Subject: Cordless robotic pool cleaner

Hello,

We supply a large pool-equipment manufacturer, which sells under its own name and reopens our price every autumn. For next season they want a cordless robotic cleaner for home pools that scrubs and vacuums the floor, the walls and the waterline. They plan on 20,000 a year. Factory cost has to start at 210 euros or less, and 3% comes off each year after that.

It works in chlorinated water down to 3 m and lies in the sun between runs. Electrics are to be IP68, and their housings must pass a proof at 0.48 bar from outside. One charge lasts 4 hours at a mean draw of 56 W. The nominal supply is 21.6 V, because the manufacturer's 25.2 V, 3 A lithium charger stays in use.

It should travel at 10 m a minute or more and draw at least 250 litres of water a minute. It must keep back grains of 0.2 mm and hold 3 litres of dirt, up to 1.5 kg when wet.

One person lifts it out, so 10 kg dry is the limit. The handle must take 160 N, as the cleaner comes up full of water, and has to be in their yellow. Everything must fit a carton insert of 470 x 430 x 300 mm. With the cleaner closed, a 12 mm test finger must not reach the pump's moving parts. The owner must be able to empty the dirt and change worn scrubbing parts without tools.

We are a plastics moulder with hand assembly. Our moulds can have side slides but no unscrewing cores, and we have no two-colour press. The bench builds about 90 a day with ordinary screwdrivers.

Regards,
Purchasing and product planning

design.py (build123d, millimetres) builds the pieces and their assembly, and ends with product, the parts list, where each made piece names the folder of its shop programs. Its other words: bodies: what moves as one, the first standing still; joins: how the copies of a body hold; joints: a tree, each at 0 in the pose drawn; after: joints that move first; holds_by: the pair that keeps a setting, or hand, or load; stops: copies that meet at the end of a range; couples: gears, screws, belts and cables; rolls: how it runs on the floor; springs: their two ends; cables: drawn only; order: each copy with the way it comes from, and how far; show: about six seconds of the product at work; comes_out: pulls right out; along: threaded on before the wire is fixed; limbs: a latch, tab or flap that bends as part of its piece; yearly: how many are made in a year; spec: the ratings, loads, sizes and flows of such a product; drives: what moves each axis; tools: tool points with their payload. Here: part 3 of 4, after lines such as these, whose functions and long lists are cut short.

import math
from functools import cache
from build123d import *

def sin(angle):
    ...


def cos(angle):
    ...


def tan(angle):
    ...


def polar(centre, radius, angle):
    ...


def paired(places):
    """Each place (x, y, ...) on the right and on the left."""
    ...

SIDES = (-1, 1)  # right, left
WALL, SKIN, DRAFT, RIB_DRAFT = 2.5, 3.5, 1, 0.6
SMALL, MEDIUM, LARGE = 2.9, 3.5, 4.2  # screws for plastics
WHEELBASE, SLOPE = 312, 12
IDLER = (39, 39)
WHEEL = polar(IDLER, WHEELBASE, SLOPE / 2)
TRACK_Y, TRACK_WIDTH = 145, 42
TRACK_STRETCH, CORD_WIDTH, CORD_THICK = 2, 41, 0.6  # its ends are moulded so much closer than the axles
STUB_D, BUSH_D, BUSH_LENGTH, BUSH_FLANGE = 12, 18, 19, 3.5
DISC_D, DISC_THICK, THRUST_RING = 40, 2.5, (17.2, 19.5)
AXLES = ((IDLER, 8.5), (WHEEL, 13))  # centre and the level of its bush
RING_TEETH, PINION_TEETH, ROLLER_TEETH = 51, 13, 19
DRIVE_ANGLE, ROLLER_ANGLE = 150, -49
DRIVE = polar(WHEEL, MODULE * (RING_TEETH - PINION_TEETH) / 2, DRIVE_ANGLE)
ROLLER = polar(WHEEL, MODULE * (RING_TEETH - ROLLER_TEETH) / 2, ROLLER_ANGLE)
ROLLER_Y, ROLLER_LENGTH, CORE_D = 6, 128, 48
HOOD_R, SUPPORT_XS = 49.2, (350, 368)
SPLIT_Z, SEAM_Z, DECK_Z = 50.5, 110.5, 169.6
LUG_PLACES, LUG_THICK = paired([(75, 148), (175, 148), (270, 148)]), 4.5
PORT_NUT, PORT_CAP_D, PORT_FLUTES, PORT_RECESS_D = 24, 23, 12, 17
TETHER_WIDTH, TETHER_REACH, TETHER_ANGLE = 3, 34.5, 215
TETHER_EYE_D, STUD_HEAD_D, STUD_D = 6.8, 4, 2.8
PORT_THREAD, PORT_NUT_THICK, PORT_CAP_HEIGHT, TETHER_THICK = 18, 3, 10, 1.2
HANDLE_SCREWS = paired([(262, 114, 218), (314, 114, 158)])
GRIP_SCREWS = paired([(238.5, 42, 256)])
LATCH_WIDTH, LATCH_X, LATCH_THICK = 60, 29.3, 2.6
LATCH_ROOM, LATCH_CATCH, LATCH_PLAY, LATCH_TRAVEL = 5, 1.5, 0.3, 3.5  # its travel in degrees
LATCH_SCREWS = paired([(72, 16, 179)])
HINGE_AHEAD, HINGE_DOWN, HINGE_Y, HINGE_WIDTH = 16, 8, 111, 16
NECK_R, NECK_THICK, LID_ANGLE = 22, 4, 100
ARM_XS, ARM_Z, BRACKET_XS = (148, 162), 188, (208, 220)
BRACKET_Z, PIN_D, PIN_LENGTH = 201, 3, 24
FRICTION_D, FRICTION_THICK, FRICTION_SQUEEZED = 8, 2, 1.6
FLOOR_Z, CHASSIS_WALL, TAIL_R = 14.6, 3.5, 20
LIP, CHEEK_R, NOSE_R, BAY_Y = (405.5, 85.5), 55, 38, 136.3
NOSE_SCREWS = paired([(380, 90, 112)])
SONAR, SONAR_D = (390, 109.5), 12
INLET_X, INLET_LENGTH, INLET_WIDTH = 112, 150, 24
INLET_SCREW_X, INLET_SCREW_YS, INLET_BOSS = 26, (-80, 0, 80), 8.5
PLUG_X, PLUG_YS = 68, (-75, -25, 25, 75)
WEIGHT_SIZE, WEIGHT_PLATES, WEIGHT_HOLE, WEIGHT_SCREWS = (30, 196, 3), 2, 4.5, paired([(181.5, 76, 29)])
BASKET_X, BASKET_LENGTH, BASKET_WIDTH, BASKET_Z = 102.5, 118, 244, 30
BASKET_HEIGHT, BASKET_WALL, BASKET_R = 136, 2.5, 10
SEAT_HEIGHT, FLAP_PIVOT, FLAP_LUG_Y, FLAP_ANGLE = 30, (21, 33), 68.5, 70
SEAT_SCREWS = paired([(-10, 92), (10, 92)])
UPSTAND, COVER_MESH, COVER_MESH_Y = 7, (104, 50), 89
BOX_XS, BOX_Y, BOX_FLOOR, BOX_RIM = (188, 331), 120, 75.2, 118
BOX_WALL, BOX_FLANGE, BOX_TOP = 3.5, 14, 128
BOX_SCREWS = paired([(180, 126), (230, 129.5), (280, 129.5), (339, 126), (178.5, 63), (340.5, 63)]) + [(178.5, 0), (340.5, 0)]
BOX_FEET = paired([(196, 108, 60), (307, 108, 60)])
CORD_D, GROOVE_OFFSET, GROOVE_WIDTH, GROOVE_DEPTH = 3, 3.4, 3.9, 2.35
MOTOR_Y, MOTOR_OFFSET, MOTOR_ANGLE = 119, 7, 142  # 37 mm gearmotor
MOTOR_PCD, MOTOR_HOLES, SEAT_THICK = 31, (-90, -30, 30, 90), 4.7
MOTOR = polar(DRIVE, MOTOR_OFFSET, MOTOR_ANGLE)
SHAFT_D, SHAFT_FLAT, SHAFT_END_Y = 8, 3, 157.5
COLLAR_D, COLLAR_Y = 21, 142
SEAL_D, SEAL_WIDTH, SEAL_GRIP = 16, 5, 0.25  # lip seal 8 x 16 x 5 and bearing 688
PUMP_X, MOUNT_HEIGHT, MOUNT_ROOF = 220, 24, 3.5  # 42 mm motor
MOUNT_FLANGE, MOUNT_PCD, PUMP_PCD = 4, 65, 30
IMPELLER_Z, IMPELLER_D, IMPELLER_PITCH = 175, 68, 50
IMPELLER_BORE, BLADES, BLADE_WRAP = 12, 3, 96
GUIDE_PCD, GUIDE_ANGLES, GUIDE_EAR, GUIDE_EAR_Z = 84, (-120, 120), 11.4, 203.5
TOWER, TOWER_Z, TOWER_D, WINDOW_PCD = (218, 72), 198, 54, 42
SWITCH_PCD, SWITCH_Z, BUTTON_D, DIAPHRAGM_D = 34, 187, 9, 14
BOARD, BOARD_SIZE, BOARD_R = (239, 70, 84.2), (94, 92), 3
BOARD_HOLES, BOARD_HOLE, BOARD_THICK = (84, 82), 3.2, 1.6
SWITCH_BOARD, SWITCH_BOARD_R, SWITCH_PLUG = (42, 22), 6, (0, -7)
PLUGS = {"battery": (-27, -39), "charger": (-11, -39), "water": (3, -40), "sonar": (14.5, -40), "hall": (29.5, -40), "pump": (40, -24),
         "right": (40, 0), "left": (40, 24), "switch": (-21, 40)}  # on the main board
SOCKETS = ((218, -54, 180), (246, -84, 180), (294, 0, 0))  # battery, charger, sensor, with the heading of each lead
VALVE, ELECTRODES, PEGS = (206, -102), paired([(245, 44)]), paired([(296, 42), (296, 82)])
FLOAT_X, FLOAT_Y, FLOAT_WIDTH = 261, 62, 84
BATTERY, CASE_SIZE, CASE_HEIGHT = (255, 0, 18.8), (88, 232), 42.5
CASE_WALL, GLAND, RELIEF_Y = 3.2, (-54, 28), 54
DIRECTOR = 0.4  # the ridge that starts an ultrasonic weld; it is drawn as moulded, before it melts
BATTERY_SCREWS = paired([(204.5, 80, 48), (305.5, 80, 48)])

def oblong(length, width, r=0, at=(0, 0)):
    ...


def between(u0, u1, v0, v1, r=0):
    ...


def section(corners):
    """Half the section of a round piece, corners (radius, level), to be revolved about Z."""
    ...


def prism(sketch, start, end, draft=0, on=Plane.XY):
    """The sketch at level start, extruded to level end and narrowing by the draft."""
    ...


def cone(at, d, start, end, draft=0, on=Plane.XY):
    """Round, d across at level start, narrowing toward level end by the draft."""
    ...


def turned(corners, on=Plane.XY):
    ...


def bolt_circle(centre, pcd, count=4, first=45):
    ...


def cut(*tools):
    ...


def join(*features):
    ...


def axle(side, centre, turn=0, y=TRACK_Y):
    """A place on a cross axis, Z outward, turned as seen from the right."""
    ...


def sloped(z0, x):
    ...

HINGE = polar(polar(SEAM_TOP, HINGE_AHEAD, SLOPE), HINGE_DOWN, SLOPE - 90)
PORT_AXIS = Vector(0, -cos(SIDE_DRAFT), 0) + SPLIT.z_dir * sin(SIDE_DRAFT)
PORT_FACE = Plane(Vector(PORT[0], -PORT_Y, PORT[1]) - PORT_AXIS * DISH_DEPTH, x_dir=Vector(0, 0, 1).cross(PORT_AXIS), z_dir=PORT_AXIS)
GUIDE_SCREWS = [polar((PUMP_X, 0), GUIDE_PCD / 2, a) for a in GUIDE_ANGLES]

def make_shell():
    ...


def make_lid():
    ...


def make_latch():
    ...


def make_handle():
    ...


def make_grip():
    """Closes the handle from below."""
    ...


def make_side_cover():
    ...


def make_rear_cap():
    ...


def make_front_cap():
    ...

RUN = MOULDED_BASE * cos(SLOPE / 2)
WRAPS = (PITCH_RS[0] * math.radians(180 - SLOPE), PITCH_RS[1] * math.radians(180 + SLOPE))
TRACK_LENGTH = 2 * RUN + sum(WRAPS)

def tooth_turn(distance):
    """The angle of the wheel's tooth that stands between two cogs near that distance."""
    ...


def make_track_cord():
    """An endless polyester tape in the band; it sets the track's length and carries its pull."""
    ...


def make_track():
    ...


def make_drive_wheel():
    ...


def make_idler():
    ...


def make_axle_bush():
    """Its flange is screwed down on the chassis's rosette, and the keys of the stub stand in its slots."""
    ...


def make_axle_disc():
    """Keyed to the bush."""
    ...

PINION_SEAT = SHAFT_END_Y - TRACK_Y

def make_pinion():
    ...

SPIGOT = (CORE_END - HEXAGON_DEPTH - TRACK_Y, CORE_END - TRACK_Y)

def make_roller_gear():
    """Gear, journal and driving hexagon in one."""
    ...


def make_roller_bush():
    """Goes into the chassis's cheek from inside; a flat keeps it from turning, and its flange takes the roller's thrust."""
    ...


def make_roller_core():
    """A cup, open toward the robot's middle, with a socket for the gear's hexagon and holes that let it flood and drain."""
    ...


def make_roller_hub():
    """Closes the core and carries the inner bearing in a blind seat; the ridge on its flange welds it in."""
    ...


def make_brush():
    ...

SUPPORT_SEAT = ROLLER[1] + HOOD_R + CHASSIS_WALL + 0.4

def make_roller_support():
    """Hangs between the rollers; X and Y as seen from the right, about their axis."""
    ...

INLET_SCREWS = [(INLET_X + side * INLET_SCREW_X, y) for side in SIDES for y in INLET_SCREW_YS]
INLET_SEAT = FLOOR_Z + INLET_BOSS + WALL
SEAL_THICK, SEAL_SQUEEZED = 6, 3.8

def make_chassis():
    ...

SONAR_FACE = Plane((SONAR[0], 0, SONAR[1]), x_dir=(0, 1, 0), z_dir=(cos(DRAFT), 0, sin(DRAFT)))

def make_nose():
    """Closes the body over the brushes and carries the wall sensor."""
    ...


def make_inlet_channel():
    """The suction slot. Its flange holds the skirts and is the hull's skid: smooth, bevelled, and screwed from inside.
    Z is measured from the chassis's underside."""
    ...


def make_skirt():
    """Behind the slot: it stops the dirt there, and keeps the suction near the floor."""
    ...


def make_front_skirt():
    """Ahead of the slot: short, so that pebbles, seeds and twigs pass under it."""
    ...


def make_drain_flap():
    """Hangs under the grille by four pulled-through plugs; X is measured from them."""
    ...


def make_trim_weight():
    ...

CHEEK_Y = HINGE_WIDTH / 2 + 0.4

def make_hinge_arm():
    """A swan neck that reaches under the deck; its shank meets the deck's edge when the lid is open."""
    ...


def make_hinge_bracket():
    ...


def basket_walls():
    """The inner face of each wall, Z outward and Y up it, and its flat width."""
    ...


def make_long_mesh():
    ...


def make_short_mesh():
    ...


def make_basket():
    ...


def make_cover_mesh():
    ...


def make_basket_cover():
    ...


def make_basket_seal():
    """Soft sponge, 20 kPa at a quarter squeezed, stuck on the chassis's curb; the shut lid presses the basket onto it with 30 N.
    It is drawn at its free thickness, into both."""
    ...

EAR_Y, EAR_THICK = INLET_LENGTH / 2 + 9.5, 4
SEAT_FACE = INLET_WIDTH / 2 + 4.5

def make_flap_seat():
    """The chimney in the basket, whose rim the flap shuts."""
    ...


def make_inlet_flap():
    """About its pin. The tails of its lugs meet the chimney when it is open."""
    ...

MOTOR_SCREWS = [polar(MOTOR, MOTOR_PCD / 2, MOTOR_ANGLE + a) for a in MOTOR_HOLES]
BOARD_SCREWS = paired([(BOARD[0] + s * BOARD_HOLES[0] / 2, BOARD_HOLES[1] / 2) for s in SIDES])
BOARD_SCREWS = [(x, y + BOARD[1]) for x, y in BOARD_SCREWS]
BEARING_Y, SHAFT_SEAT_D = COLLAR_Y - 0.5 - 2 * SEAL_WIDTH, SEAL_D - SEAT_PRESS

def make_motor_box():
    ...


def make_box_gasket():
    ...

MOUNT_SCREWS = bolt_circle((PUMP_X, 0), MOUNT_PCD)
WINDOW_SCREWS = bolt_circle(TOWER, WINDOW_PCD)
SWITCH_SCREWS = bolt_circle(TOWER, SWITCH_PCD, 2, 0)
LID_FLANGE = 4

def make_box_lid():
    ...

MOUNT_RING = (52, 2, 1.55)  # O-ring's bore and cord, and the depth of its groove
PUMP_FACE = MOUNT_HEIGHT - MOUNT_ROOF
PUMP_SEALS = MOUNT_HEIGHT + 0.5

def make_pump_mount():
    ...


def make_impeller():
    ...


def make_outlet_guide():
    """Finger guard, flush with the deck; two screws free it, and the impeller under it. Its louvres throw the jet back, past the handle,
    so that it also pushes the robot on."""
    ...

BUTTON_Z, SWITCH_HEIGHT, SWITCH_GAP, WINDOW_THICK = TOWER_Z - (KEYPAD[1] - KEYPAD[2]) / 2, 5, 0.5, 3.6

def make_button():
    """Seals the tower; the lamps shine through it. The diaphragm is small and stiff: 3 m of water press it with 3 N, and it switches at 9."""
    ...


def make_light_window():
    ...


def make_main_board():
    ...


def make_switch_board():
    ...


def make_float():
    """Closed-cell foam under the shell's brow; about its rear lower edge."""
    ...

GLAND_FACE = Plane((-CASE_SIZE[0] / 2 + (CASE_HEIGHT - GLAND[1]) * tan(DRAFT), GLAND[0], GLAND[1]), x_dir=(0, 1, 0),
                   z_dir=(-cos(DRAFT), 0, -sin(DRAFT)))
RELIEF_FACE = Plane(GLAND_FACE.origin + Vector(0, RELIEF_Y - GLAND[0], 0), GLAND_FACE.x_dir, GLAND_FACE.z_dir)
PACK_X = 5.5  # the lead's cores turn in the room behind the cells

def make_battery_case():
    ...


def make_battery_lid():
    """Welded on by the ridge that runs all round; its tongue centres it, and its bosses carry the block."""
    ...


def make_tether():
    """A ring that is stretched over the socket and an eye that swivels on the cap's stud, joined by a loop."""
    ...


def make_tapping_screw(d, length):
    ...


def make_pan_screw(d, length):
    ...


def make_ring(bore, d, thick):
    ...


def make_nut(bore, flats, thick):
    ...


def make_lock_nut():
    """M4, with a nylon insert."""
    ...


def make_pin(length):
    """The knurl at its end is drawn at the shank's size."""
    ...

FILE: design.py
def make_o_ring():
    with BuildPart() as ring:
        Torus((MOUNT_RING[0] + MOUNT_RING[1]) / 2, MOUNT_RING[1] / 2)
    return ring.part


def make_lip_seal():
    r, bore = (SEAL_D + SEAL_GRIP) / 2, SHAFT_D / 2
    with BuildPart() as seal:
        revolve(section([(bore + 1.5, 0), (r, 0), (r, SEAL_WIDTH), (r - 1.1, SEAL_WIDTH), (r - 1.1, 1.2), (bore + 1.6, 1.2), (bore + 1, 4.4),
                         (bore + 0.2, 4.4), (bore - 0.15, 3.6), (bore + 0.5, 1)]), Axis.Z)
    return seal.part


def make_motor_shaft(length, flat):
    """Flatted, and tapped M4 in its end."""
    with BuildPart() as shaft:
        revolve(section([(0, -12), (SHAFT_D / 2, -12), (SHAFT_D / 2, length - 0.5), (SHAFT_D / 2 - 0.5, length), (2, length), (2, length - 10),
                         (0, length - 10)]), Axis.Z)
        cut(prism(between(SHAFT_FLAT, 9, -9, 9), length - flat, length))
    return shaft.part


GEARMOTOR_HOLES = [polar((MOTOR_OFFSET, 0), MOTOR_PCD / 2, a) for a in MOTOR_HOLES]
PUMP_HOLES = bolt_circle((0, 0), PUMP_PCD, first=0)
GEARMOTOR_LENGTH, PUMP_LENGTH = 77, 60


def make_gearmotor():
    with BuildPart() as motor:
        with Locations((MOTOR_OFFSET, 0)):
            add(turned([(0, 0), (18, 0), (18.5, -0.5), (18.5, -27), (18, -27), (18, 1 - GEARMOTOR_LENGTH), (17, -GEARMOTOR_LENGTH),
                        (0, -GEARMOTOR_LENGTH)]))
        add(cone((0, 0), 12, 0, 6))
        cut(cone((0, 0), SHAFT_D + 0.06, -12.1, 6), *[cone(p, 3, 0, -7) for p in GEARMOTOR_HOLES])
    return motor.part


def make_pump_motor():
    with BuildPart() as motor:
        revolve(section([(0, 2), (8, 2), (8, 0), (20.5, 0), (21, -0.5), (21, 8 - PUMP_LENGTH), (19, 8 - PUMP_LENGTH), (19, -PUMP_LENGTH),
                         (0, -PUMP_LENGTH)]), Axis.Z)
        cut(cone((0, 0), SHAFT_D + 0.06, -12.1, 2), *[cone(p, 3, 0, -7) for p in PUMP_HOLES])
    return motor.part


def make_battery_pack():
    """Two layers of twelve 18650 cells in shrink wrap, with the protection board behind them."""
    cell = 18.4
    with BuildPart() as pack:
        join(*[cone(((k - 5.5) * cell, z), cell + 0.3, -33, 33, on=Plane.YZ) for k in range(12) for z in (cell / 2 + 0.15, 1.5 * cell + 0.15)])
        join(prism(oblong(66, 11 * cell), cell / 2, 1.5 * cell), prism(between(-39, -33, -30, 90), 5, 32))
    return pack.part


def make_gland():
    with BuildPart() as gland:
        revolve(section([(3, -8), (6, -8), (6, 5.5), (8.35, 5.5), (8.35, 17), (6, 22), (3, 22)]), Axis.Z)
        add(make_nut(7, 15, 3.5))
    return gland.part


SOCKET_TAIL, SONAR_DEPTH, SONAR_PROUD = 12, 14, 4.5


def make_bulkhead_socket():
    with BuildPart() as socket:
        revolve(section([(0, -SOCKET_TAIL), (4.5, -SOCKET_TAIL), (4.5, -8), (6, -8), (6, 0), (8.5, 0), (8.5, 2.5), (6, 2.5), (6, 10), (0, 10)]),
                Axis.Z)
    return socket.part


PLUG_SPOUT = (28, 24)  # its reach, and its height over the lid


def make_lead_plug():
    with BuildPart() as plug:
        revolve(section([(6, 2.5), (8, 2.5), (8, 14), (7, 14), (7, 30.5, 3), (0, 30.5), (0, 10.5), (6, 10.5)]), Axis.Z)
        add(cone((0, PLUG_SPOUT[1]), 11, 0, PLUG_SPOUT[0], 2, on=Plane.YZ))
    return plug.part


TERMINAL_THICK, TERMINAL_REACH, TERMINAL_DROP = 0.8, 7, 7


def make_ring_terminal():
    """Its crimped barrel is bent square to the ring."""
    with BuildPart() as terminal:
        join(make_ring(4.3, 8, TERMINAL_THICK), prism(between(3, TERMINAL_REACH, -1.5, 1.5), 0, TERMINAL_THICK),
             cone((TERMINAL_REACH, 0), 3.4, 0, TERMINAL_DROP))
    return terminal.part


def make_valve():
    with BuildPart() as valve:
        revolve(section([(0, -8), (4, -8), (4, 0), (6.5, 0), (6.5, 2.5), (4, 2.5), (4, 4), (5, 4), (5, 13, 1.5), (0, 13)]), Axis.Z)
    return valve.part


PORT_WALL, PORT_DEPTH = 1.7, 20


def make_port_socket():
    r, top = PORT_THREAD / 2, PORT_NUT_THICK + TETHER_THICK + 6.5
    with BuildPart() as socket:
        revolve(section([(0, -PORT_DEPTH), (5, -PORT_DEPTH), (9, -14), (9, -4.5), (12, -4.5), (12, -PORT_WALL), (r, -PORT_WALL), (r, top), (6.5, top),
                         (6.5, 0), (0, 0)]), Axis.Z)
        join(*[cone((x, 0), 1.6, 0, 5.5) for x in (-3, 3)])
    return socket.part


def make_port_cap():
    r, top, head = PORT_CAP_D / 2, PORT_CAP_HEIGHT, PORT_CAP_HEIGHT + TETHER_THICK + 0.2
    with BuildPart() as cap:
        revolve(section([(PORT_THREAD / 2 + 0.5, 0), (r, 0), (r - 0.15, top, 0.8), (PORT_RECESS_D / 2, top), (PORT_RECESS_D / 2, top - 0.4),
                         (STUD_D / 2, top - 0.4), (STUD_D / 2, head), (STUD_HEAD_D / 2, head), (STUD_HEAD_D / 2 - 0.8, head + 1), (0, head + 1),
                         (0, top - 2.2), (PORT_THREAD / 2, top - 2.2), (PORT_THREAD / 2, 0.5)]), Axis.Z)
        cut(*[cone(p, 4, 2, top + 1, -DRAFT) for p in bolt_circle((0, 0), PORT_CAP_D + 3, PORT_FLUTES, 15)])
    return cap.part


def make_sonar():
    """Goes in from behind, so that its plug passes neither hole nor nut."""
    with BuildPart() as sonar:
        revolve(section([(0, -SONAR_DEPTH), (SONAR_D / 2, -SONAR_DEPTH), (SONAR_D / 2, -SKIN - 2), (8.2, -SKIN - 2), (8.2, -SKIN), (SONAR_D / 2, -SKIN),
                         (SONAR_D / 2, SONAR_PROUD, 0.5), (0, SONAR_PROUD)]), Axis.Z)
    return sonar.part


def make_desiccant():
    with BuildPart() as sachet:
        extrude(oblong(50, 36, 3), 8)
        fillet(sachet.edges().group_by(Axis.Z)[-1], 2.5)
    return sachet.part


SPRING_WIRE, SPRING_COIL, SPRING_LENGTH, SPRING_LEG = 0.5, 2.6, 4, 16
SPRING_TIPS = ((-SPRING_LEG, SEAT_HEIGHT + 2 - FLAP_PIVOT[1] + 0.1), (SEAT_FACE - FLAP_PIVOT[0] - 0.1, -SPRING_LEG))


def make_flap_spring():
    """A close-wound coil with two legs, drawn a little into the flap and the chimney; X and Y as seen from the right."""
    with BuildPart() as spring:
        add(make_ring(2 * SPRING_COIL - SPRING_WIRE, 2 * SPRING_COIL + SPRING_WIRE, SPRING_LENGTH))
        for root, tip, z in zip((polar((0, 0), SPRING_COIL, 102), polar((0, 0), SPRING_COIL, -25)), SPRING_TIPS, (SPRING_LENGTH - 0.4, 0.4)):
            run = Vector(tip) - Vector(root)
            add(Solid.make_cylinder(SPRING_WIRE / 2 - 0.01, run.length, Plane((*root, z), z_dir=run)))
    return spring.part


# Places

def down(x, y, z):
    return Pos(x, y, z)


def up(x, y, z):
    return Location((x, y, z), (180, 0, 0))


def mesh_turn(direction, teeth):
    """The angle at which a gear in that direction from the wheel's axle meshes with the ring."""
    return direction + (WHEEL_TURN - direction) * RING_TEETH / teeth

def outward(centre, turn=0, level=0, y=TRACK_Y):
    return [axle(side, centre, turn, y + level) for side in SIDES]


WHEEL_TURN, IDLER_TURN = tooth_turn(RUN + WRAPS[1] / 2), tooth_turn(-WRAPS[0] / 2)
PINION_TURN = mesh_turn(DRIVE_ANGLE, PINION_TEETH)
ROLLER_TURN = mesh_turn(ROLLER_ANGLE, ROLLER_TEETH) + 3 * 360 / ROLLER_TEETH
BASKET_AT, BATTERY_AT, MOUNT_AT, PORT_AT = Pos(BASKET_X, 0, BASKET_Z), Pos(BATTERY), Pos(PUMP_X, 0, BOX_TOP), Location(PORT_FACE)
SEAT_Z = BASKET_Z + BASKET_WALL
PIVOT = (INLET_X + FLAP_PIVOT[0], SEAT_Z + FLAP_PIVOT[1])
PUMP_SHAFT = IMPELLER_Z + IMPELLER_BORE - BOX_TOP - PUMP_FACE
DRIVE_SHAFT = SHAFT_END_Y - MOTOR_Y
LID_UNDER = BOX_TOP - BOX_WALL
SPRING_Y, FLAP_PIN_LENGTH = FLAP_LUG_Y + 2, 2 * EAR_Y + EAR_THICK + 2
FRICTION_YS = [HINGE_Y + side * (CHEEK_Y - FRICTION_SQUEEZED / 2) - FRICTION_THICK / 2 for side in SIDES]
WASHER = 1

if __name__ == "__main__":
    track, wheel, idler, bush, disc, cover = make_track(), make_drive_wheel(), make_idler(), make_axle_bush(), make_axle_disc(), make_side_cover()
    rear_cap, front_cap, pinion, roller_gear, roller_bush = make_rear_cap(), make_front_cap(), make_pinion(), make_roller_gear(), make_roller_bush()
    core, hub, brush, foam = make_roller_core(), make_roller_hub(), make_brush(), make_float()
    arm, bracket, pin, seal, gearmotor = make_hinge_arm(), make_hinge_bracket(), make_pin(PIN_LENGTH), make_lip_seal(), make_gearmotor()
    weight, long_mesh, short_mesh, cover_mesh, cord = make_trim_weight(), make_long_mesh(), make_short_mesh(), make_cover_mesh(), make_track_cord()
    drive_shaft, bulkhead, plug = make_motor_shaft(DRIVE_SHAFT, SHAFT_END_Y - COLLAR_Y), make_bulkhead_socket(), make_lead_plug()
    small, medium, large = make_tapping_screw(SMALL, 9.5), make_tapping_screw(MEDIUM, 13), make_tapping_screw(LARGE, 13)
    axle_screw, medium_long, m3, m4 = make_tapping_screw(LARGE, 32), make_tapping_screw(MEDIUM, 16), make_pan_screw(3, 10), make_pan_screw(4, 10)
    washer3, washer4, m4_nut, socket_nut = make_ring(3.6, 7.5, WASHER), make_ring(4.6, 9, WASHER), make_lock_nut(), make_nut(12, 15, 3)
    electrode, terminal, friction = make_pan_screw(4, 12), make_ring_terminal(), make_ring(PIN_D + 0.2, FRICTION_D, FRICTION_THICK)
    shaft_inner, shaft_outer, hub_inner, hub_outer = make_ring(8, 10.6, 5), make_ring(11.1, 16, 5), make_ring(12, 14.9, 5), make_ring(15.4, 21, 5)
    track_places = [axle(-1, (0, 0), y=y) for y in (TRACK_Y, -TRACK_Y - TRACK_WIDTH)]
    valve, valve_nut = make_valve(), make_nut(8, 12, 3)
    pump_screws = [MOUNT_AT * Pos(x, y, MOUNT_HEIGHT) for x, y in PUMP_HOLES]
    motor_screws = [axle(side, p, y=MOTOR_Y + SEAT_THICK) for side in SIDES for p in MOTOR_SCREWS]

    assembly = Compound(children=[
        make_chassis(),  # Chassis-1
        make_shell(),  # Shell-1
        make_nose(),  # Nose-1
        make_handle(),  # Handle-1
        make_grip(),  # Grip-1
        make_lid(),  # Lid-1
        make_latch(),  # Latch-1
        *[axle(-1, HINGE, y=-side * HINGE_Y) * arm for side in SIDES],  # Hinge arm
        *[Pos(HINGE[0], side * HINGE_Y, HINGE[1]) * bracket for side in SIDES],  # Hinge bracket
        *[p * pin for p in outward(HINGE, y=HINGE_Y - PIN_LENGTH / 2)],  # Hinge pin
        *[p * friction for y in FRICTION_YS for p in outward(HINGE, y=y)],  # Friction washer
        *[p * track for p in track_places],  # Track
        *[p * cord for p in track_places],  # Track cord
        *[p * wheel for p in outward(WHEEL, WHEEL_TURN)],  # Drive wheel
        *[p * idler for p in outward(IDLER, IDLER_TURN)],  # Idler
        *[p * bush for centre, level in AXLES for p in outward(centre, 45, level)],  # Axle bush
        *[p * disc for centre, level in AXLES for p in outward(centre, 45, level + BUSH_LENGTH)],  # Axle disc
        *[p * cover for p in outward(IDLER, SLOPE / 2)],  # Side cover
        *[p * rear_cap for p in outward(IDLER, SLOPE / 2)],  # Rear cap
        *[p * front_cap for p in outward(WHEEL, SLOPE / 2)],  # Front cap
        *[p * pinion for p in outward(DRIVE, PINION_TURN)],  # Pinion
        *[p * roller_gear for p in outward(ROLLER, ROLLER_TURN)],  # Roller gear
        *[p * roller_bush for p in outward(ROLLER)],  # Roller bush
        *[p * core for p in outward(ROLLER, ROLLER_TURN, y=ROLLER_Y)],  # Roller core
        *[p * hub for p in outward(ROLLER, ROLLER_TURN, y=ROLLER_Y)],  # Roller hub
        *[p * brush for p in outward(ROLLER, ROLLER_TURN, y=ROLLER_Y)],  # Brush
        *[p * hub_inner for p in outward(ROLLER, y=ROLLER_Y - 2)],  # Roller bearing inner
        *[p * hub_outer for p in outward(ROLLER, y=ROLLER_Y - 2)],  # Roller bearing outer
        axle(-1, ROLLER, y=0) * make_roller_support(),  # Roller support-1
        Pos(INLET_X, 0, FLOOR_Z) * make_inlet_channel(),  # Inlet channel-1
        Location((INLET_X - INLET_SCREW_X, 0, FLOOR_Z), 180) * make_skirt(),  # Skirt-1
        Pos(INLET_X + INLET_SCREW_X, 0, FLOOR_Z) * make_front_skirt(),  # Front skirt-1
        Pos(PLUG_X, 0, FLOOR_Z) * make_drain_flap(),  # Drain flap-1
        *[Pos(WEIGHT_SCREWS[0][0], 0, WEIGHT_SCREWS[0][2] + k * WEIGHT_SIZE[2]) * weight for k in range(WEIGHT_PLATES)],  # Trim weight
        BASKET_AT * make_basket(),  # Basket-1
        *[BASKET_AT * p * long_mesh for p, _ in basket_walls()[:2]],  # Long mesh
        *[BASKET_AT * p * short_mesh for p, _ in basket_walls()[2:]],  # Short mesh
        BASKET_AT * Pos(0, 0, BASKET_HEIGHT) * make_basket_cover(),  # Basket cover-1
        *[BASKET_AT * Pos(0, side * COVER_MESH_Y, BASKET_HEIGHT) * cover_mesh for side in SIDES],  # Cover mesh
        Pos(INLET_X, 0, BASKET_Z - SEAL_SQUEEZED - 0.5) * make_basket_seal(),  # Basket seal-1
        Pos(INLET_X, 0, SEAT_Z) * make_flap_seat(),  # Flap seat-1
        Pos(PIVOT[0], 0, PIVOT[1]) * make_inlet_flap(),  # Inlet flap-1
        axle(-1, PIVOT, y=-FLAP_PIN_LENGTH / 2) * make_pin(FLAP_PIN_LENGTH),  # Flap pin-1
        axle(-1, PIVOT, y=SPRING_Y) * make_flap_spring(),  # Flap spring-1
        make_motor_box(),  # Motor box-1
        Pos(sum(BOX_XS) / 2, 0, BOX_RIM - GROOVE_DEPTH / 2) * make_box_gasket(),  # Box gasket-1
        make_box_lid(),  # Box lid-1
        *[p * gearmotor for p in outward(DRIVE, MOTOR_ANGLE, y=MOTOR_Y)],  # Gearmotor
        *[p * drive_shaft for p in outward(DRIVE, PINION_TURN, y=MOTOR_Y)],  # Gearmotor shaft
        *[p * shaft_inner for p in outward(DRIVE, y=BEARING_Y)],  # Shaft bearing inner
        *[p * shaft_outer for p in outward(DRIVE, y=BEARING_Y)],  # Shaft bearing outer
        *[p * seal for p in outward(DRIVE, y=BEARING_Y + SEAL_WIDTH) + [MOUNT_AT * Pos(0, 0, PUMP_SEALS + k * SEAL_WIDTH) for k in (0, 1)]],  # Lip seal
        MOUNT_AT * make_pump_mount(),  # Pump mount-1
        MOUNT_AT * Pos(0, 0, MOUNT_RING[2] / 2) * make_o_ring(),  # Mount O-ring-1
        MOUNT_AT * Pos(0, 0, PUMP_FACE) * make_pump_motor(),  # Pump motor-1
        MOUNT_AT * Pos(0, 0, PUMP_FACE) * make_motor_shaft(PUMP_SHAFT, IMPELLER_BORE),  # Pump shaft-1
        Pos(PUMP_X, 0, IMPELLER_Z) * make_impeller(),  # Impeller-1
        make_outlet_guide(),  # Outlet guide-1
        Pos(BOARD) * make_main_board(),  # Main board-1
        Pos(*TOWER, SWITCH_Z - BOARD_THICK) * make_switch_board(),  # Switch board-1
        Pos(*TOWER, BUTTON_Z) * make_button(),  # Button-1
        Pos(*TOWER, TOWER_Z) * make_light_window(),  # Light window-1
        *[Pos(x, y, BOX_TOP) * bulkhead for x, y, _ in SOCKETS],  # Bulkhead socket
        *[up(x, y, LID_UNDER) * socket_nut for x, y, _ in SOCKETS],  # Socket nut
        *[Location((x, y, BOX_TOP), heading) * plug for x, y, heading in SOCKETS],  # Lead plug
        Pos(*VALVE, BOX_TOP) * valve,  # Test valve-1
        *[p * valve_nut for p in (up(*VALVE, LID_UNDER), BATTERY_AT * Location(RELIEF_FACE) * up(0, 0, -CASE_WALL))],  # Valve nut
        *[down(*p, BOX_TOP + WASHER) * electrode for p in ELECTRODES],  # Electrode
        *[down(*p, BOX_TOP) * washer4 for p in ELECTRODES],  # Electrode seal
        *[up(*p, LID_UNDER) * terminal for p in ELECTRODES],  # Electrode terminal
        *[up(*p, LID_UNDER - TERMINAL_THICK) * m4_nut for p in ELECTRODES],  # Electrode nut
        Pos(BOARD[0], -BOARD[1] - 20, BOX_FLOOR) * make_desiccant(),  # Desiccant-1
        *[Pos(FLOAT_X, side * FLOAT_Y, BOX_TOP) * foam for side in SIDES],  # Float
        BATTERY_AT * make_battery_case(),  # Battery case-1
        BATTERY_AT * Pos(0, 0, CASE_HEIGHT + DIRECTOR) * make_battery_lid(),  # Battery lid-1
        BATTERY_AT * Pos(PACK_X, 0, CASE_WALL) * make_battery_pack(),  # Battery pack-1
        BATTERY_AT * Location(GLAND_FACE) * make_gland(),  # Gland-1
        BATTERY_AT * Location(GLAND_FACE) * up(0, 0, -CASE_WALL) * socket_nut,  # Gland nut-1
        BATTERY_AT * Location(RELIEF_FACE) * valve,  # Relief valve-1
        PORT_AT * make_port_socket(),  # Charging socket-1
        PORT_AT * make_nut(PORT_THREAD, PORT_NUT, PORT_NUT_THICK),  # Port nut-1
        PORT_AT * Location((0, 0, PORT_NUT_THICK), TETHER_ANGLE) * make_tether(),  # Tether-1
        PORT_AT * Pos(0, 0, PORT_NUT_THICK + TETHER_THICK) * make_port_cap(),  # Port cap-1
        Location(SONAR_FACE) * make_sonar(),  # Wall sensor-1
        Location(SONAR_FACE) * socket_nut,  # Sensor nut-1
        *[p * axle_screw for centre, level in AXLES for p in outward(centre, 0, level + BUSH_LENGTH + DISC_THICK + WALL)],  # Axle screw
        *[p * large for p in outward(ROLLER, 0, SPIGOT[0] + WALL)],  # Roller screw
        *[up(x, y, z - WALL) * large for x, y, z in HANDLE_SCREWS],  # Handle screw
        *[up(x, y, z - CHASSIS_WALL) * large for x, y, z in BOX_FEET],  # Foot screw
        *[down(x, 0, SUPPORT_SEAT) * medium_long for x in SUPPORT_XS],  # Support screw
        *[down(x, y, sloped(SPLIT_Z, x) + LUG_THICK) * medium for x, y in LUG_PLACES],  # Shell screw
        *[down(*p, BOX_RIM + LID_FLANGE) * medium for p in BOX_SCREWS],  # Box screw
        *[down(*p, BOX_TOP + MOUNT_FLANGE) * medium for p in MOUNT_SCREWS],  # Mount screw
        *[down(x, y, z + WALL) * medium for x, y, z in NOSE_SCREWS],  # Nose screw
        *[up(x, y, z - CHASSIS_WALL) * medium for x, y, z in BATTERY_SCREWS],  # Battery screw
        *[down(*p, INLET_SEAT) * medium for p in INLET_SCREWS],  # Inlet screw
        *[down(x, y, z + WEIGHT_PLATES * WEIGHT_SIZE[2]) * medium_long for x, y, z in WEIGHT_SCREWS],  # Weight screw
        *[down(*p, GUIDE_EAR_Z + WALL) * medium for p in GUIDE_SCREWS],  # Guide screw
        *[up(*p, BRACKET_Z - 3) * medium for p in paired([(x, HINGE_Y) for x in BRACKET_XS])],  # Bracket screw
        *[up(*p, ARM_Z - NECK_THICK) * medium for p in paired([(x, HINGE_Y) for x in ARM_XS])],  # Arm screw
        *[up(x, y, z - WALL) * small for x, y, z in GRIP_SCREWS],  # Grip screw
        *[up(x, y, z - WALL) * small for x, y, z in LATCH_SCREWS],  # Latch screw
        *[down(*p, BOARD[2] + BOARD_THICK) * small for p in BOARD_SCREWS],  # Board screw
        *[up(*p, SWITCH_Z - BOARD_THICK) * small for p in SWITCH_SCREWS],  # Switch screw
        *[down(*p, TOWER_Z + WINDOW_THICK) * small for p in WINDOW_SCREWS],  # Window screw
        *[up(INLET_X + x, y, BASKET_Z) * small for x, y in SEAT_SCREWS],  # Seat screw
        *[p * washer3 for p in motor_screws + pump_screws],  # Sealing washer
        *[p * Pos(0, 0, WASHER) * m3 for p in motor_screws + pump_screws],  # Motor screw
        *[p * m4 for p in outward(DRIVE, 0, PINION_SEAT + WALL) + [down(PUMP_X, 0, IMPELLER_Z + IMPELLER_BORE + WALL)]],  # Shaft screw
    ])


# The product

BLACK, CHARCOAL, YELLOW = "#3a3a3c plastic", "#2c2c2e plastic", "#e8cc52 plastic"
GREY, WHITE, STAINLESS = "#9c9c9e plastic", "white plastic", "stainless steel"
ACETAL = "acetal (POM)"
MADE = {
    "Chassis": ("ASA", CHARCOAL), "Shell": ("ASA", BLACK), "Nose": ("ASA", BLACK), "Handle": ("ASA", YELLOW), "Grip": ("ASA", YELLOW),
    "Lid": ("ASA", BLACK), "Latch": (ACETAL, GREY), "Hinge arm": (ACETAL, CHARCOAL), "Hinge bracket": (ACETAL, CHARCOAL),
    "Side cover": ("ASA", BLACK), "Rear cap": ("ASA", BLACK), "Front cap": ("ASA", BLACK),
    # Polyester runs on acetal; neither swells in water
    "Drive wheel": (ACETAL, CHARCOAL), "Idler": (ACETAL, CHARCOAL), "Axle bush": ("PBT-GF30", WHITE), "Axle disc": ("PBT-GF30", GREY),
    "Pinion": ("PBT-GF30", WHITE), "Roller gear": ("PBT-GF30", WHITE), "Roller bush": (ACETAL, WHITE),
    "Roller core": ("ABS", CHARCOAL), "Roller hub": ("ABS", CHARCOAL), "Roller support": (ACETAL, CHARCOAL),
    "Track": ("rubber EPDM", "black rubber"), "Brush": ("rubber EPDM", "dark grey rubber"),
    "Skirt": ("rubber EPDM", "black rubber"), "Front skirt": ("rubber EPDM", "black rubber"), "Drain flap": ("rubber EPDM", "black rubber"),
    "Inlet channel": ("ABS", CHARCOAL), "Trim weight": ("stainless steel 316", STAINLESS),
    "Basket": ("PP", GREY), "Basket cover": ("PP", GREY), "Flap seat": ("PP", GREY), "Inlet flap": ("PP", GREY),
    **{f"{name} mesh": ("fabric", "white fabric") for name in ("Long", "Short", "Cover")},  # polyester mesh of 180 microns
    "Basket seal": ("foam", "black foam"), "Float": ("foam", "white foam"),  # closed-cell EPDM, and rigid expanded PP
    "Motor box": ("PC-ABS V0", CHARCOAL), "Box lid": ("PC-ABS V0", CHARCOAL), "Pump mount": ("PC-ABS V0", CHARCOAL),
    "Box gasket": ("silicone", "red rubber"), "Button": ("silicone", "clear"), "Light window": ("PC", "clear"),
    "Impeller": ("PP-GF30", YELLOW), "Outlet guide": ("ASA", BLACK), "Main board": ("FR4", "green"), "Switch board": ("FR4", "green"),
    "Battery case": ("PC-ABS V0", CHARCOAL), "Battery lid": ("PC-ABS V0", CHARCOAL), "Tether": ("silicone", "black rubber"),
}
STANDARD = {
    "TAPPING 4.2x32": ["Axle screw"], "TAPPING 4.2x13": ["Roller screw", "Handle screw", "Foot screw"],
    "TAPPING 3.5x16": ["Support screw", "Weight screw"],
    "TAPPING 3.5x13": [f"{n} screw" for n in ("Shell", "Box", "Mount", "Nose", "Battery", "Inlet", "Guide", "Bracket", "Arm")],
    "TAPPING 2.9x9.5": [f"{n} screw" for n in ("Grip", "Latch", "Board", "Switch", "Window", "Seat")],
    "ISO7045 M3x10 with locking patch": ["Motor screw"], "ISO7045 M4x10 with locking patch": ["Shaft screw"],
    "ISO7045 M4x12": ["Electrode"], "ISO10511 M4": ["Electrode nut"],
    "BEARING 688": ["Shaft bearing inner", "Shaft bearing outer"],
}
GEARMOTOR = "brushless geared motor 37 mm 22 V 15 W with Hall sensors, 1:50, 120 rpm, 0.88 N m, stainless offset shaft"
PUMP_MOTOR = "brushless motor 42 mm 22 V 40 W with Hall sensors and two ball bearings, 2800 rpm, 0.13 N m, stainless shaft"


def thread(male, d, pitch, z0, z1, at=(0, 0)):
    return {"male": male, "d": d, "pitch": pitch, "from": [*at, z0], "to": [*at, z1]}


def bought(name, material, finish, grams, *threads):
    return {"bought": name, "material": material, "finish": finish, "grams": grams, **({"threads": list(threads)} if threads else {})}


def copies(piece, *numbers):
    """One number: that many copies; two: from the first to the last."""
    return [f"{piece}-{k}" for k in range(numbers[0] if len(numbers) > 1 else 1, numbers[-1] + 1)]


def put(what, way=None, travel=30, **more):
    return {"put": [what] if isinstance(what, str) else what, **({"from": list(way), "travel": travel} if way else {}), **more}


def hinge(name, centre, y, axis=(0, 1, 0), on="frame", **more):
    return {"name": name, "type": "hinge", "on": on, "moves": name, "at": [centre[0], y, centre[1]], "axis": list(axis), **more}


ABOVE, BELOW = (0, 0, 1), (0, 0, -1)
HANDS = [("right", 1, (0, -1, 0), (0, 1, 0)), ("left", 2, (0, 1, 0), (0, -1, 0))]  # name, copy, the ways out and in


def each_hand(*steps):
    """Steps (piece, 1 from outside or -1 from inside, travel), first on the right and then on the left."""
    return [put(f"{piece}-{k}", out if way > 0 else inward, travel) for _, k, out, inward in HANDS for piece, way, travel in steps]


pieces = {name: {"folder": name.lower().replace(" ", "_"), "material": material, "finish": finish} for name, (material, finish) in MADE.items()}
pieces |= {name: {"bought": size, "material": "stainless steel 316", "finish": STAINLESS} for size, names in STANDARD.items() for name in names}
pieces |= {
    "Gearmotor": bought(GEARMOTOR, "steel", "zinc steel", 350, *[thread(False, 3, 0.5, 0, -7, p) for p in GEARMOTOR_HOLES]),
    "Gearmotor shaft": bought(GEARMOTOR, "stainless steel 316", STAINLESS, 18, thread(False, 4, 0.7, DRIVE_SHAFT, DRIVE_SHAFT - 10)),
    "Pump motor": bought(PUMP_MOTOR, "steel", "black paint", 430, *[thread(False, 3, 0.5, 0, -7, p) for p in PUMP_HOLES]),
    "Pump shaft": bought(PUMP_MOTOR, "stainless steel 316", STAINLESS, 19, thread(False, 4, 0.7, PUMP_SHAFT, PUMP_SHAFT - 10)),
    "Battery pack": bought("lithium-ion battery pack 6S4P 18650, 21.6 V 12.8 Ah, with protection board, fuse and thermistor", "lithium cells",
                           "blue plastic", 1250),
    **{f"Roller bearing {ring}": bought("stainless ball bearing 6801-2RS, 12 x 21 x 5, with two contact seals and marine grease",
                                       "stainless steel 316", STAINLESS, 3) for ring in ("inner", "outer")},
    "Track cord": bought(f"endless woven polyester tape {CORD_WIDTH} x {CORD_THICK} x {TRACK_LENGTH:.0f}, dipped for rubber, 100 N at 1% stretch", "fabric",
                         "black fabric", 18),
    "Lip seal": bought("shaft lip seal 8x16x5 FKM, ribbed rubber outside", "rubber FKM", "brown rubber", 1.5),
    "Mount O-ring": {"bought": "ORING 52x2", "material": "rubber EPDM", "finish": "black rubber"},
    "Sealing washer": bought("self-centring bonded sealing washer M3, 3.6 x 7.5 x 1, stainless steel and EPDM", "stainless steel 316", STAINLESS, 0.2),
    "Electrode seal": bought("self-centring bonded sealing washer M4, 4.6 x 9 x 1, stainless steel and EPDM", "stainless steel 316", STAINLESS, 0.3),
    "Electrode terminal": bought("crimp ring terminal M4, 0.25 to 0.5 mm2", "copper", "tin", 0.6),
    "Hinge pin": bought(f"knurled pin {PIN_D} x {PIN_LENGTH}, knurl 3.3 x 4 at one end", "stainless steel 316", STAINLESS, 1.3),
    "Flap pin": bought(f"knurled pin {PIN_D} x {FLAP_PIN_LENGTH:g}, knurl 3.3 x 5 at one end", "stainless steel 316", STAINLESS, 9.8),
    "Friction washer": bought("rubber washer 3.2 x 8 x 2, 70 Shore A", "rubber EPDM", "black rubber", 0.1),
    "Bulkhead socket": bought("IP68 panel socket M12, T-coded, 4 poles, 63 V 12 A, with its seal", "PBT-GF30", "black plastic", 6,
                              thread(True, 12, 1, 0, -8), thread(True, 12, 1, 2.5, 10)),
    "Lead plug": bought("IP68 angled plug M12, T-coded, 4 poles, 63 V 12 A, moulded on its lead", "PBT-GF30", "black plastic", 12, thread(False, 12, 1, 2.5, 10.5)),
    "Socket nut": bought("lock nut M12x1", "brass", "nickel", 2, thread(False, 12, 1, 0, 3)),
    "Gland": {"bought": "GLAND M12", "finish": "black plastic"},  # an IP68 one, with an O-ring under its shoulder
    "Gland nut": bought("lock nut M12x1.5", "PA6", "black plastic", 1, thread(False, 12, 1.5, 0, 3)),
    "Test valve": bought("capped air test valve M8 with its seal", "brass", "brass", 9, thread(True, 8, 0.75, 0, -8)),
    "Relief valve": bought("IP68 pressure relief valve M8 with its seal and a port for leak tests, opens outward at 0.3 bar", "stainless steel 316",
                           STAINLESS, 9, thread(True, 8, 0.75, 0, -8)),
    "Valve nut": bought("lock nut M8x0.75", "brass", "brass", 2, thread(False, 8, 0.75, 0, 3)),
    "Charging socket": bought("IP68 charging socket M18, 2 poles, 30 V 5 A, with its seal", "PBT-GF30", CHARCOAL, 14,
                              thread(True, PORT_THREAD, 1, -PORT_WALL, PORT_NUT_THICK + TETHER_THICK + 6.5)),
    "Port cap": bought("IP68 cap M18x1 for the charging socket, with its gasket", "PP", CHARCOAL, 2,
                       thread(False, PORT_THREAD, 1, 0, PORT_CAP_HEIGHT - 2.2)),
    "Port nut": bought("lock nut M18x1", "PBT-GF30", BLACK, 1, thread(False, PORT_THREAD, 1, 0, PORT_NUT_THICK)),
    "Wall sensor": bought("potted underwater ultrasonic distance sensor M12, 3.3 V 15 mA", "ABS", "black plastic", 8,
                          thread(True, SONAR_D, 1, -SKIN, SONAR_PROUD)),
    "Sensor nut": bought("lock nut M12x1", "stainless steel 316", STAINLESS, 2, thread(False, SONAR_D, 1, 0, 3)),
    "Desiccant": bought("self-adhesive silica gel sachet 10 g", "paper", "white", 10),
    "Flap spring": {**bought("torsion spring 0.5 x 5.7, 7 turns, 3 N mm", "stainless spring steel 301", STAINLESS, 0.3), "flexible": True},
}

MESH_PANELS = copies("Long mesh", 2) + copies("Short mesh", 2)

bodies = {"frame": ["Chassis-1"]}
for hand, k, *_ in HANDS:
    bodies |= {
        f"{hand} wheel": [f"Drive wheel-{k}"],
        f"{hand} idler": [f"Idler-{k}"],
        f"{hand} pinion": [f"{n}-{k}" for n in ("Gearmotor shaft", "Pinion", "Shaft screw", "Shaft bearing inner")],
        f"{hand} roller": [f"{n}-{k}" for n in ("Roller core", "Roller hub", "Brush", "Roller gear", "Roller screw", "Roller bearing outer")],
    }
bodies |= {
    "impeller": ["Pump shaft-1", "Impeller-1", "Shaft screw-3"],
    "lid": ["Lid-1", "Latch-1", *copies("Hinge arm", 2), *copies("Latch screw", 2), *copies("Arm screw", 4)],
    "basket": ["Basket-1", *MESH_PANELS, "Basket cover-1", *copies("Cover mesh", 2), "Flap seat-1", "Flap pin-1", *copies("Seat screw", 4), "Flap spring-1"],
    "flap": ["Inlet flap-1"],
}

order = [
    # Each sealing washer goes on its screw first, where its centring lip holds it
    *[{"group": f"sealed screw {k}", "steps": [put(f"Motor screw-{k}"), put(f"Sealing washer-{k}", way, 15)]}
      for k, way in enumerate([HANDS[0][3]] * 4 + [HANDS[1][3]] * 4 + [BELOW] * 4, 1)],
    {"group": "pump", "steps": [
        put("Pump mount-1"), put("Lip seal-3", ABOVE), put("Lip seal-4", ABOVE), put(["Pump motor-1", "Pump shaft-1"], BELOW, 70),
        *[put(f"@sealed screw {k}", ABOVE) for k in range(9, 13)], put("Mount O-ring-1", BELOW, 50)]},
    {"group": "box top", "steps": [
        put("Box lid-1"), put("Switch board-1", BELOW, 90), put(copies("Switch screw", 2), BELOW, 90), put("Button-1", ABOVE),
        put("Light window-1", ABOVE), put(copies("Window screw", 4), ABOVE),
        put([*copies("Bulkhead socket", 3), "Test valve-1", *copies("Electrode seal", 2)], ABOVE), put(copies("Electrode", 2), ABOVE),
        put(copies("Electrode terminal", 2), BELOW), put([*copies("Socket nut", 3), "Valve nut-1", *copies("Electrode nut", 2)], BELOW),
        put("@pump", ABOVE, 120), put(copies("Mount screw", 4), ABOVE, 70)]},
    {"group": "motor unit", "steps": [
        put("Motor box-1"),
        *[step for _, k, out, inward in HANDS for step in (
            put([f"Shaft bearing inner-{k}", f"Shaft bearing outer-{k}"], out), put(f"Lip seal-{k}", out),
            put([f"Gearmotor-{k}", f"Gearmotor shaft-{k}"], path=[[0, inward[1] * (DRIVE_SHAFT + 2), 0], [0, 0, 60]]),
            *[put(f"@sealed screw {4 * k - n}", out) for n in range(4)])],
        put(["Main board-1", "Desiccant-1", "Box gasket-1"], ABOVE, 60), put(copies("Board screw", 4), ABOVE, 60),
        put("@box top", ABOVE, 80),  # its looms are plugged into the main board while it hangs at this height
        put(copies("Box screw", 14), ABOVE),
        put("Impeller-1", ABOVE), put("Shaft screw-3", ABOVE), *each_hand(("Pinion", 1, 30), ("Shaft screw", 1, 30)),
        put(copies("Float", 2), ABOVE, 40)]},
    {"group": "battery", "steps": [
        put("Battery case-1"), put("Gland-1", GLAND_FACE.z_dir), put("Gland nut-1", path=[list(GLAND_FACE.z_dir * -12), [0, 0, 40]]),
        put("Relief valve-1", GLAND_FACE.z_dir), put("Valve nut-2", path=[list(GLAND_FACE.z_dir * -12), [0, 0, 40]]),
        put("Battery pack-1", ABOVE, 50), put("Battery lid-1", ABOVE)]},
    *[{"group": f"{hand} brush", "steps": [
        put(f"Roller core-{k}"), put(f"Roller hub-{k}", inward), put([f"Roller bearing inner-{k}", f"Roller bearing outer-{k}"], inward),
        put(f"Brush-{k}", out, 130)]} for hand, k, out, inward in HANDS],
    {"group": "rollers", "steps": [put("Roller support-1"), *[put(f"@{hand} brush", out) for hand, _, out, _ in HANDS]]},
    {"group": "nose", "steps": [put("Nose-1"), put("Wall sensor-1", -SONAR_FACE.z_dir, 40), put("Sensor nut-1", SONAR_FACE.z_dir, 40)]},
    {"group": "inlet", "steps": [put("Inlet channel-1"), put(["Skirt-1", "Front skirt-1"], ABOVE)]},
    {"group": "valve", "steps": [
        put("Flap seat-1"), put("Inlet flap-1", ABOVE), put("Flap spring-1", (1, 0, 1)), put("Flap pin-1", (0, -1, 0), 200)]},
    # The mesh panels are laid in the moulds, and come out of them as one with the cover and the basket
    {"group": "basket top", "steps": [put("Basket cover-1"), put(copies("Cover mesh", 2), BELOW)]},
    {"group": "filter", "steps": [
        put("Basket-1"),
        *[put(panel, path=[list(Plane(place).z_dir * -3), [0, 0, 140]]) for panel, (place, _) in zip(MESH_PANELS, basket_walls())],
        put("@valve", ABOVE, 150), put(copies("Seat screw", 4), BELOW), put("@basket top", ABOVE)]},
    {"group": "handle", "steps": [put("Handle-1"), put("Grip-1", BELOW, 150), put(copies("Grip screw", 2), BELOW)]},
    *[{"group": f"{hand} hinge", "steps": [
        put(f"Hinge arm-{k}"), put(f"Friction washer-{k}", inward), put(f"Friction washer-{k + 2}", out), put(f"Hinge bracket-{k}", (1, 0, 0), 40),
        put(f"Hinge pin-{k}", out)]} for hand, k, out, inward in HANDS],
    {"group": "cap", "steps": [put("Port cap-1"), put("Tether-1", in_place="threaded")]},  # its eye is pulled over the stud
    {"group": "hatch", "steps": [put("Lid-1"), put("Latch-1", ABOVE, 100), put(copies("Latch screw", 2), BELOW, 80)]},
    {"group": "top", "steps": [
        put("Shell-1"), put("Outlet guide-1", ABOVE, 40), put(copies("Guide screw", 2), ABOVE, 40),
        put("@handle", ABOVE, 130), put(copies("Handle screw", 4), BELOW, 170), put("@hatch", ABOVE, 130),
        *[put(f"@{hand} hinge", BELOW, 160) for hand, *_ in HANDS],
        put(copies("Bracket screw", 4) + copies("Arm screw", 4), BELOW, 160),
        put("Charging socket-1", path=[list(PORT_AXIS * -20), [0, 0, -130]]), put("Port nut-1", PORT_AXIS), put("@cap", PORT_AXIS)]},
    put("Chassis-1"), put("Drain flap-1", BELOW), put("@inlet", BELOW, 40), put(copies("Inlet screw", 6), ABOVE, 80),
    *[put(plate, ABOVE, 110) for plate in copies("Trim weight", WEIGHT_PLATES)], put("Basket seal-1", ABOVE, 90),
    put(copies("Weight screw", 2), ABOVE, 110), put("@battery", ABOVE, 120), put(copies("Battery screw", 4), BELOW, 60),
    *[put(f"Roller bush-{k}", path=[[0, 15 * inward[1], 0], [0, 0, -70]]) for _, k, _, inward in HANDS],
    put("@rollers", BELOW, 100), put(copies("Support screw", 2), ABOVE, 50), *each_hand(("Roller gear", 1, 65), ("Roller screw", 1, 75)),
    put("@motor unit", ABOVE, 80), put(copies("Foot screw", 4), BELOW, 70), put("@nose", ABOVE, 50), put(copies("Nose screw", 2), ABOVE),

    put(copies("Lead plug", 3), ABOVE, 40),  # the charging lead is a coiled one, and reaches its socket from the raised top
    put("@filter", ABOVE, 190), put("@top", ABOVE, 180), put(copies("Shell screw", 6), ABOVE, 220),
    *[step for _, k, out, _ in HANDS for step in (
        put([f"Axle bush-{k}", f"Axle bush-{k + 2}"], out, 40), put([f"Idler-{k}", f"Drive wheel-{k}"], out, 40),
        put([f"Axle disc-{k}", f"Axle disc-{k + 2}"], out),
        put(f"Track cord-{k}", in_place="wound"), put(f"Track-{k}", in_place="wound"),  # one endless band, levered over the wheels' rims
        put(f"Side cover-{k}", out, 50), put([f"Axle screw-{k}", f"Axle screw-{k + 2}"], out, 55),
        put([f"Rear cap-{k}", f"Front cap-{k}"], out))],
]


def lead(d, finish, *corners):
    """A cable in straight runs between corners, bent at a little over three diameters."""
    points = [Vector(c) for c in corners]
    ways = [(b - a).normalized() for a, b in zip(points, points[1:])]
    stations = [(points[0], ways[0])]
    for p, a, b in zip(points[1:], ways, ways[1:]):
        back = 3.2 * d * tan(a.get_angle(b) / 2)
        stations += [(p - a * back, a), (p + b * back, b)]
    return {"d": d, "finish": finish, "through": [["frame", list(p), list(way)] for p, way in stations + [(points[-1], ways[-1])]]}


def loom(plug, start, z, plan, wires):
    """Wires side by side, from the corners at their start, through places in plan at height z or at their own, and down into a plug of the
    main board. Each wire: its diameter, colour, and its pole's place (x, y) in the plug. They leave side by side and run one above the other."""
    leads = []
    for k, (d, colour, pole) in enumerate(wires):
        step = WIRE_STEP * (k - (len(wires) - 1) / 2)
        beside = Vector(step, 0, 0) if len(start) == 1 else Vector(0, 0, step)
        first, end = [Vector(p) + beside for p in start], Vector(BOARD) + Vector(PLUGS[plug]) + Vector(pole)
        run = [(first[0].X, first[0].Y)] * (len(start) == 1) + [*plan, (end.X, end.Y)]
        leads.append(lead(d, f"{colour} plastic", *first, *[Vector(*(*p, z)[:3]) + (0, 0, step) for p in run], end + Vector(0, 0, BOARD_THICK)))
    return leads


def charging_lead():
    """Coiled, so that it reaches 300 when the top is lifted and draws itself back from the impeller."""
    socket = Vector(to_socket(1)[0])
    centre, quarters = (PORT_TAIL.X - COIL_R, socket.Z + COIL_R), range(round(4 * COIL_TURNS) + 1)
    step = (socket.Y - COIL_Y) / quarters[-1]
    turns = [(Vector(x, COIL_Y + k * step, z), Vector(-sin(90 * k), step / (COIL_R * math.pi / 2), cos(90 * k)).normalized())
             for k in quarters for x, z in [polar(centre, COIL_R, 90 * k)]]
    stations = [(PORT_TAIL, -PORT_AXIS), *turns, (socket, Vector(1, 0, 0))]
    return {"d": 4, "finish": "black rubber", "through": [["frame", list(p), list(way)] for p, way in stations]}


def to_socket(k, *before):
    """The last run of an outside lead, into the spout of its plug."""
    return [(*p, BOX_TOP + PLUG_SPOUT[1]) for p in (*before, polar(SOCKETS[k], PLUG_SPOUT[0], SOCKETS[k][2]))]


def under_socket(k):
    return [(*SOCKETS[k][:2], BOX_TOP - SOCKET_TAIL)]


def poles(d, pitch, *colours):
    return [(d, colour, (pitch * (k - (len(colours) - 1) / 2), 0)) for k, colour in enumerate(colours)]


VH, XH, PH, WIRE_STEP = 3.96, 2.5, 2, 2.1  # pitches of the JST plugs, and of the wires in a loom
PHASES = ("yellow", "green", "blue")
MOTOR_WIRES = [(2, "black", (0, -1.5 * XH)), *[(1.5, colour, (0, (1.5 + k) * XH)) for k, colour in enumerate(PHASES)]]  # Hall lead and three phases
PUMP_WIRES = [(2, "black", Vector(PLUGS["hall"]) - Vector(PLUGS["pump"])), *[(1.7, colour, (0, (k - 1) * VH)) for k, colour in enumerate(PHASES)]]
COIL_R, COIL_Y, COIL_TURNS = 16, -101, 2.75
GLAND_AT, RISER_X, MOTOR_END = Vector(BATTERY) + GLAND_FACE.origin, 169.5, MOTOR_Y - GEARMOTOR_LENGTH
PORT_TAIL, SONAR_TAIL = PORT_FACE.origin - PORT_AXIS * PORT_DEPTH, SONAR_FACE.origin - SONAR_FACE.z_dir * SONAR_DEPTH
PUMP_LEAD_Z, SWITCH_LEAD = BOX_TOP + PUMP_FACE - PUMP_LENGTH + 4, (TOWER[0] + SWITCH_PLUG[0], TOWER[1] + SWITCH_PLUG[1])
SWITCH_END = BOARD[1] + PLUGS["switch"][1]
SWITCH_RUN = ((SWITCH_LEAD[1], SWITCH_Z - BOARD_THICK), (SWITCH_LEAD[1], 114), (38, 114), (38, 102), (SWITCH_END, 102), (SWITCH_END, BOARD[2] + BOARD_THICK))
CELLS_X, GUARD_Y = BATTERY[0] + PACK_X - 33, -30  # the cells' rear ends, and the near edge of their protection board

# Rails
#   VBAT    21.6 V (18 to 25.2) from the pack, 2.6 A at work and 6.1 A at the most, through the 8 A fuse F1; the pack's own board guards the cells
#   VM      VBAT behind the switch Q1; it feeds the three bridges. The controller opens it at the button, out of water, on charge and in a stall
#   +3V3    from the step-down converter U2, 0.15 A: controller U1, motion sensor U3, Hall sensors, wall sensor, lamps, and a buzzer that sounds through the box.
#           The button or the charger starts U2 and the controller holds it on; switched off, the board draws a few microamperes
#   +5V     from VM through U6, 0.1 A: the gate drivers U7 to U9
#   charge  25.2 V 3 A from the charger, through the 4 A fuse F2, the switch Q3 and the diode D1 into VBAT; Q3 conducts only with the pack between 0 and 45 C
#   pack and its thermistor        J1 (10 A): battery lead, first socket (12 A), battery loom of 1 mm2
#   charging socket                J2 (10 A): charging lead, second socket, charger loom of 0.75 mm2
#   wall sensor                    serial input, J4: sensor lead, third socket, sonar loom
#   left gearmotor, 1.6 A peak     driver U4 (2.5 A), J5 (3 A): left loom, three phases of 0.33 mm2 and a five-core Hall lead
#   right gearmotor, 1.6 A peak    driver U5, J6: right loom
#   pump motor, 2.9 A peak         bridge Q6 to Q14, J7 (10 A): pump loom, three phases of 0.5 mm2; its Hall lead goes to J8
#   button and lamps               power latch, one input and three outputs, J9: seven wires down the tower
#   water electrodes               polled with alternating pulses through capacitors, J3: one wire of 0.33 mm2 each, on a ring terminal
cables = [
    # Battery, charging and sensor leads: none reaches the impeller
    lead(6, "black rubber", GLAND_AT - GLAND_FACE.z_dir * 7, GLAND_AT + GLAND_FACE.z_dir * (GLAND_AT.X - RISER_X), *to_socket(0, (RISER_X, GLAND[0]))),
    *[lead(1.8, f"{colour} plastic", *[(x, y, GLAND_AT.Z + pole[0]) for x, y in ((GLAND_AT.X + 7, GLAND[0]), (CELLS_X - 1.5, GLAND[0]), (CELLS_X - 1.5, GUARD_Y))])
      for _, colour, pole in poles(1.8, 1.9, "red", "white", "black")],
    charging_lead(),
    lead(3, "black rubber", SONAR_TAIL, (349, 0, SONAR_TAIL.Z), (349, 0, 124.5), *to_socket(2, (326.8, 0))),
    *loom("left", [(MOTOR[0], y, MOTOR[1]) for y in (MOTOR_END, 32)], 104, [(288, 32), (288, 78)], MOTOR_WIRES),
    *loom("right", [(MOTOR[0], y, MOTOR[1]) for y in (-MOTOR_END, -28)], 112, [(283, -12), (283, 45)], MOTOR_WIRES),
    # What hangs from the box's lid lies in loops, so that the lid lifts 80 with all its plugs in
    *loom("battery", under_socket(0), 104, [(216, -84), (194, -84), (193.5, 14)], poles(2, VH, "red", "white", "black")),
    *loom("charger", under_socket(1), 104, [(272, -98), (276, -50), (250, -30), (247, 12)], poles(1.8, VH, "red", "black")),
    *loom("sonar", under_socket(2), 102, [(320, -6), (320, 12), (272, 8), (269, 23)], poles(1.1, XH, "red", "black", "yellow", "white")),
    *loom("pump", [(x, 0, PUMP_LEAD_Z) for x in (PUMP_X + 19, 271)], 102, [(*p, PUMP_LEAD_Z) for p in ((271, -28), (286, -28), (282, 14))], PUMP_WIRES),
    *[lead(d, f"{colour} plastic", *[(SWITCH_LEAD[0] + pole[0], y, z) for y, z in SWITCH_RUN])
      for d, colour, pole in poles(1.1, PH, "red", "orange", "white", "yellow", "green", "blue", "black")],
    *[wire for p, pole, plan in zip(ELECTRODES, poles(1.4, XH, "white", "black"), ([(252, -72), (238, -72), (246, -25), (245, 12)], [(252, 100), (238, 100)]))
      for wire in loom("water", [(p[0] + TERMINAL_REACH, p[1], LID_UNDER - TERMINAL_DROP)], 110, plan, [pole])],
]

product = {
    "name": "Cordless robotic pool cleaner",
    "yearly": 20000,
    "pieces": pieces,
    "bodies": bodies,
    "joins": [
        # Bearings against shoulders in bored seats, ribbed seals, knurled pins, and soft pieces that are stretched on
        *[[f"Roller bearing outer-{k}", f"Roller hub-{k}", "press"] for k in (1, 2)],
        *[[ring, "Motor box-1", "press"] for ring in copies("Shaft bearing outer", 2) + copies("Lip seal", 2)],
        *[[ring, "Pump mount-1", "press"] for ring in copies("Lip seal", 3, 4)],
        *[[f"Hinge pin-{k}", f"Hinge bracket-{k}", "press"] for k in (1, 2)], ["Flap pin-1", "Flap seat-1", "press"],
        *[[f"Brush-{k}", f"Roller core-{k}", "press"] for k in (1, 2)], *[[block, "Box lid-1", "press"] for block in copies("Float", 2)],
        *[[f"{end} cap-{k}", f"Side cover-{k}", "snap"] for end in ("Rear", "Front") for k in (1, 2)],
        ["Drain flap-1", "Chassis-1", "snap"], ["Basket cover-1", "Basket-1", "snap"],
        *[[panel, "Basket-1", "overmould"] for panel in MESH_PANELS], *[[panel, "Basket cover-1", "overmould"] for panel in copies("Cover mesh", 2)],
        *[[f"Track cord-{k}", f"Track-{k}", "overmould"] for k in (1, 2)],
        # Ultrasonic welds; the ridges that are moulded on lid and hubs melt in them
        *[[f"Roller hub-{k}", f"Roller core-{k}", "weld"] for k in (1, 2)], ["Battery lid-1", "Battery case-1", "weld"],
        # Self-adhesive backs, and tape under the pack
        ["Basket seal-1", "Chassis-1", "glue"], ["Desiccant-1", "Motor box-1", "glue"], ["Battery pack-1", "Battery case-1", "glue"],
    ],
    "joints": [
        *[hinge(f"{hand} {name}", centre, out[1] * y) for hand, _, out, _ in HANDS
          for name, centre, y in (("wheel", WHEEL, TRACK_Y + 24), ("idler", IDLER, TRACK_Y + 15), ("pinion", DRIVE, BEARING_Y),
                                  ("roller", ROLLER, BAY_Y))],
        hinge("impeller", (PUMP_X, BOX_TOP + PUMP_FACE), 0, ABOVE),
        hinge("lid", HINGE, 0, range=[0, LID_ANGLE], after={"latch": LATCH_TRAVEL}, holds_by=["Friction washer-1", "Hinge arm-1"]),
        {"name": "basket", "type": "slide", "on": "frame", "moves": "basket", "at": [BASKET_X, 0, BASKET_Z], "axis": list(ABOVE), "range": [0, 100],
         "after": {"latch": LATCH_TRAVEL, "lid": LID_ANGLE}, "comes_out": True, "holds_by": "hand"},
        hinge("flap", PIVOT, 0, on="basket", range=[0, FLAP_ANGLE], holds_by="load"),
    ],
    "limbs": [{"name": "latch", "of": "Latch-1", "box": [[15, -40, 95], [36, 40, 168]], "at": [LATCH_X + LATCH_THICK / 2, 0, 168], "axis": [0, -1, 0],
               "range": [0, LATCH_TRAVEL]}],
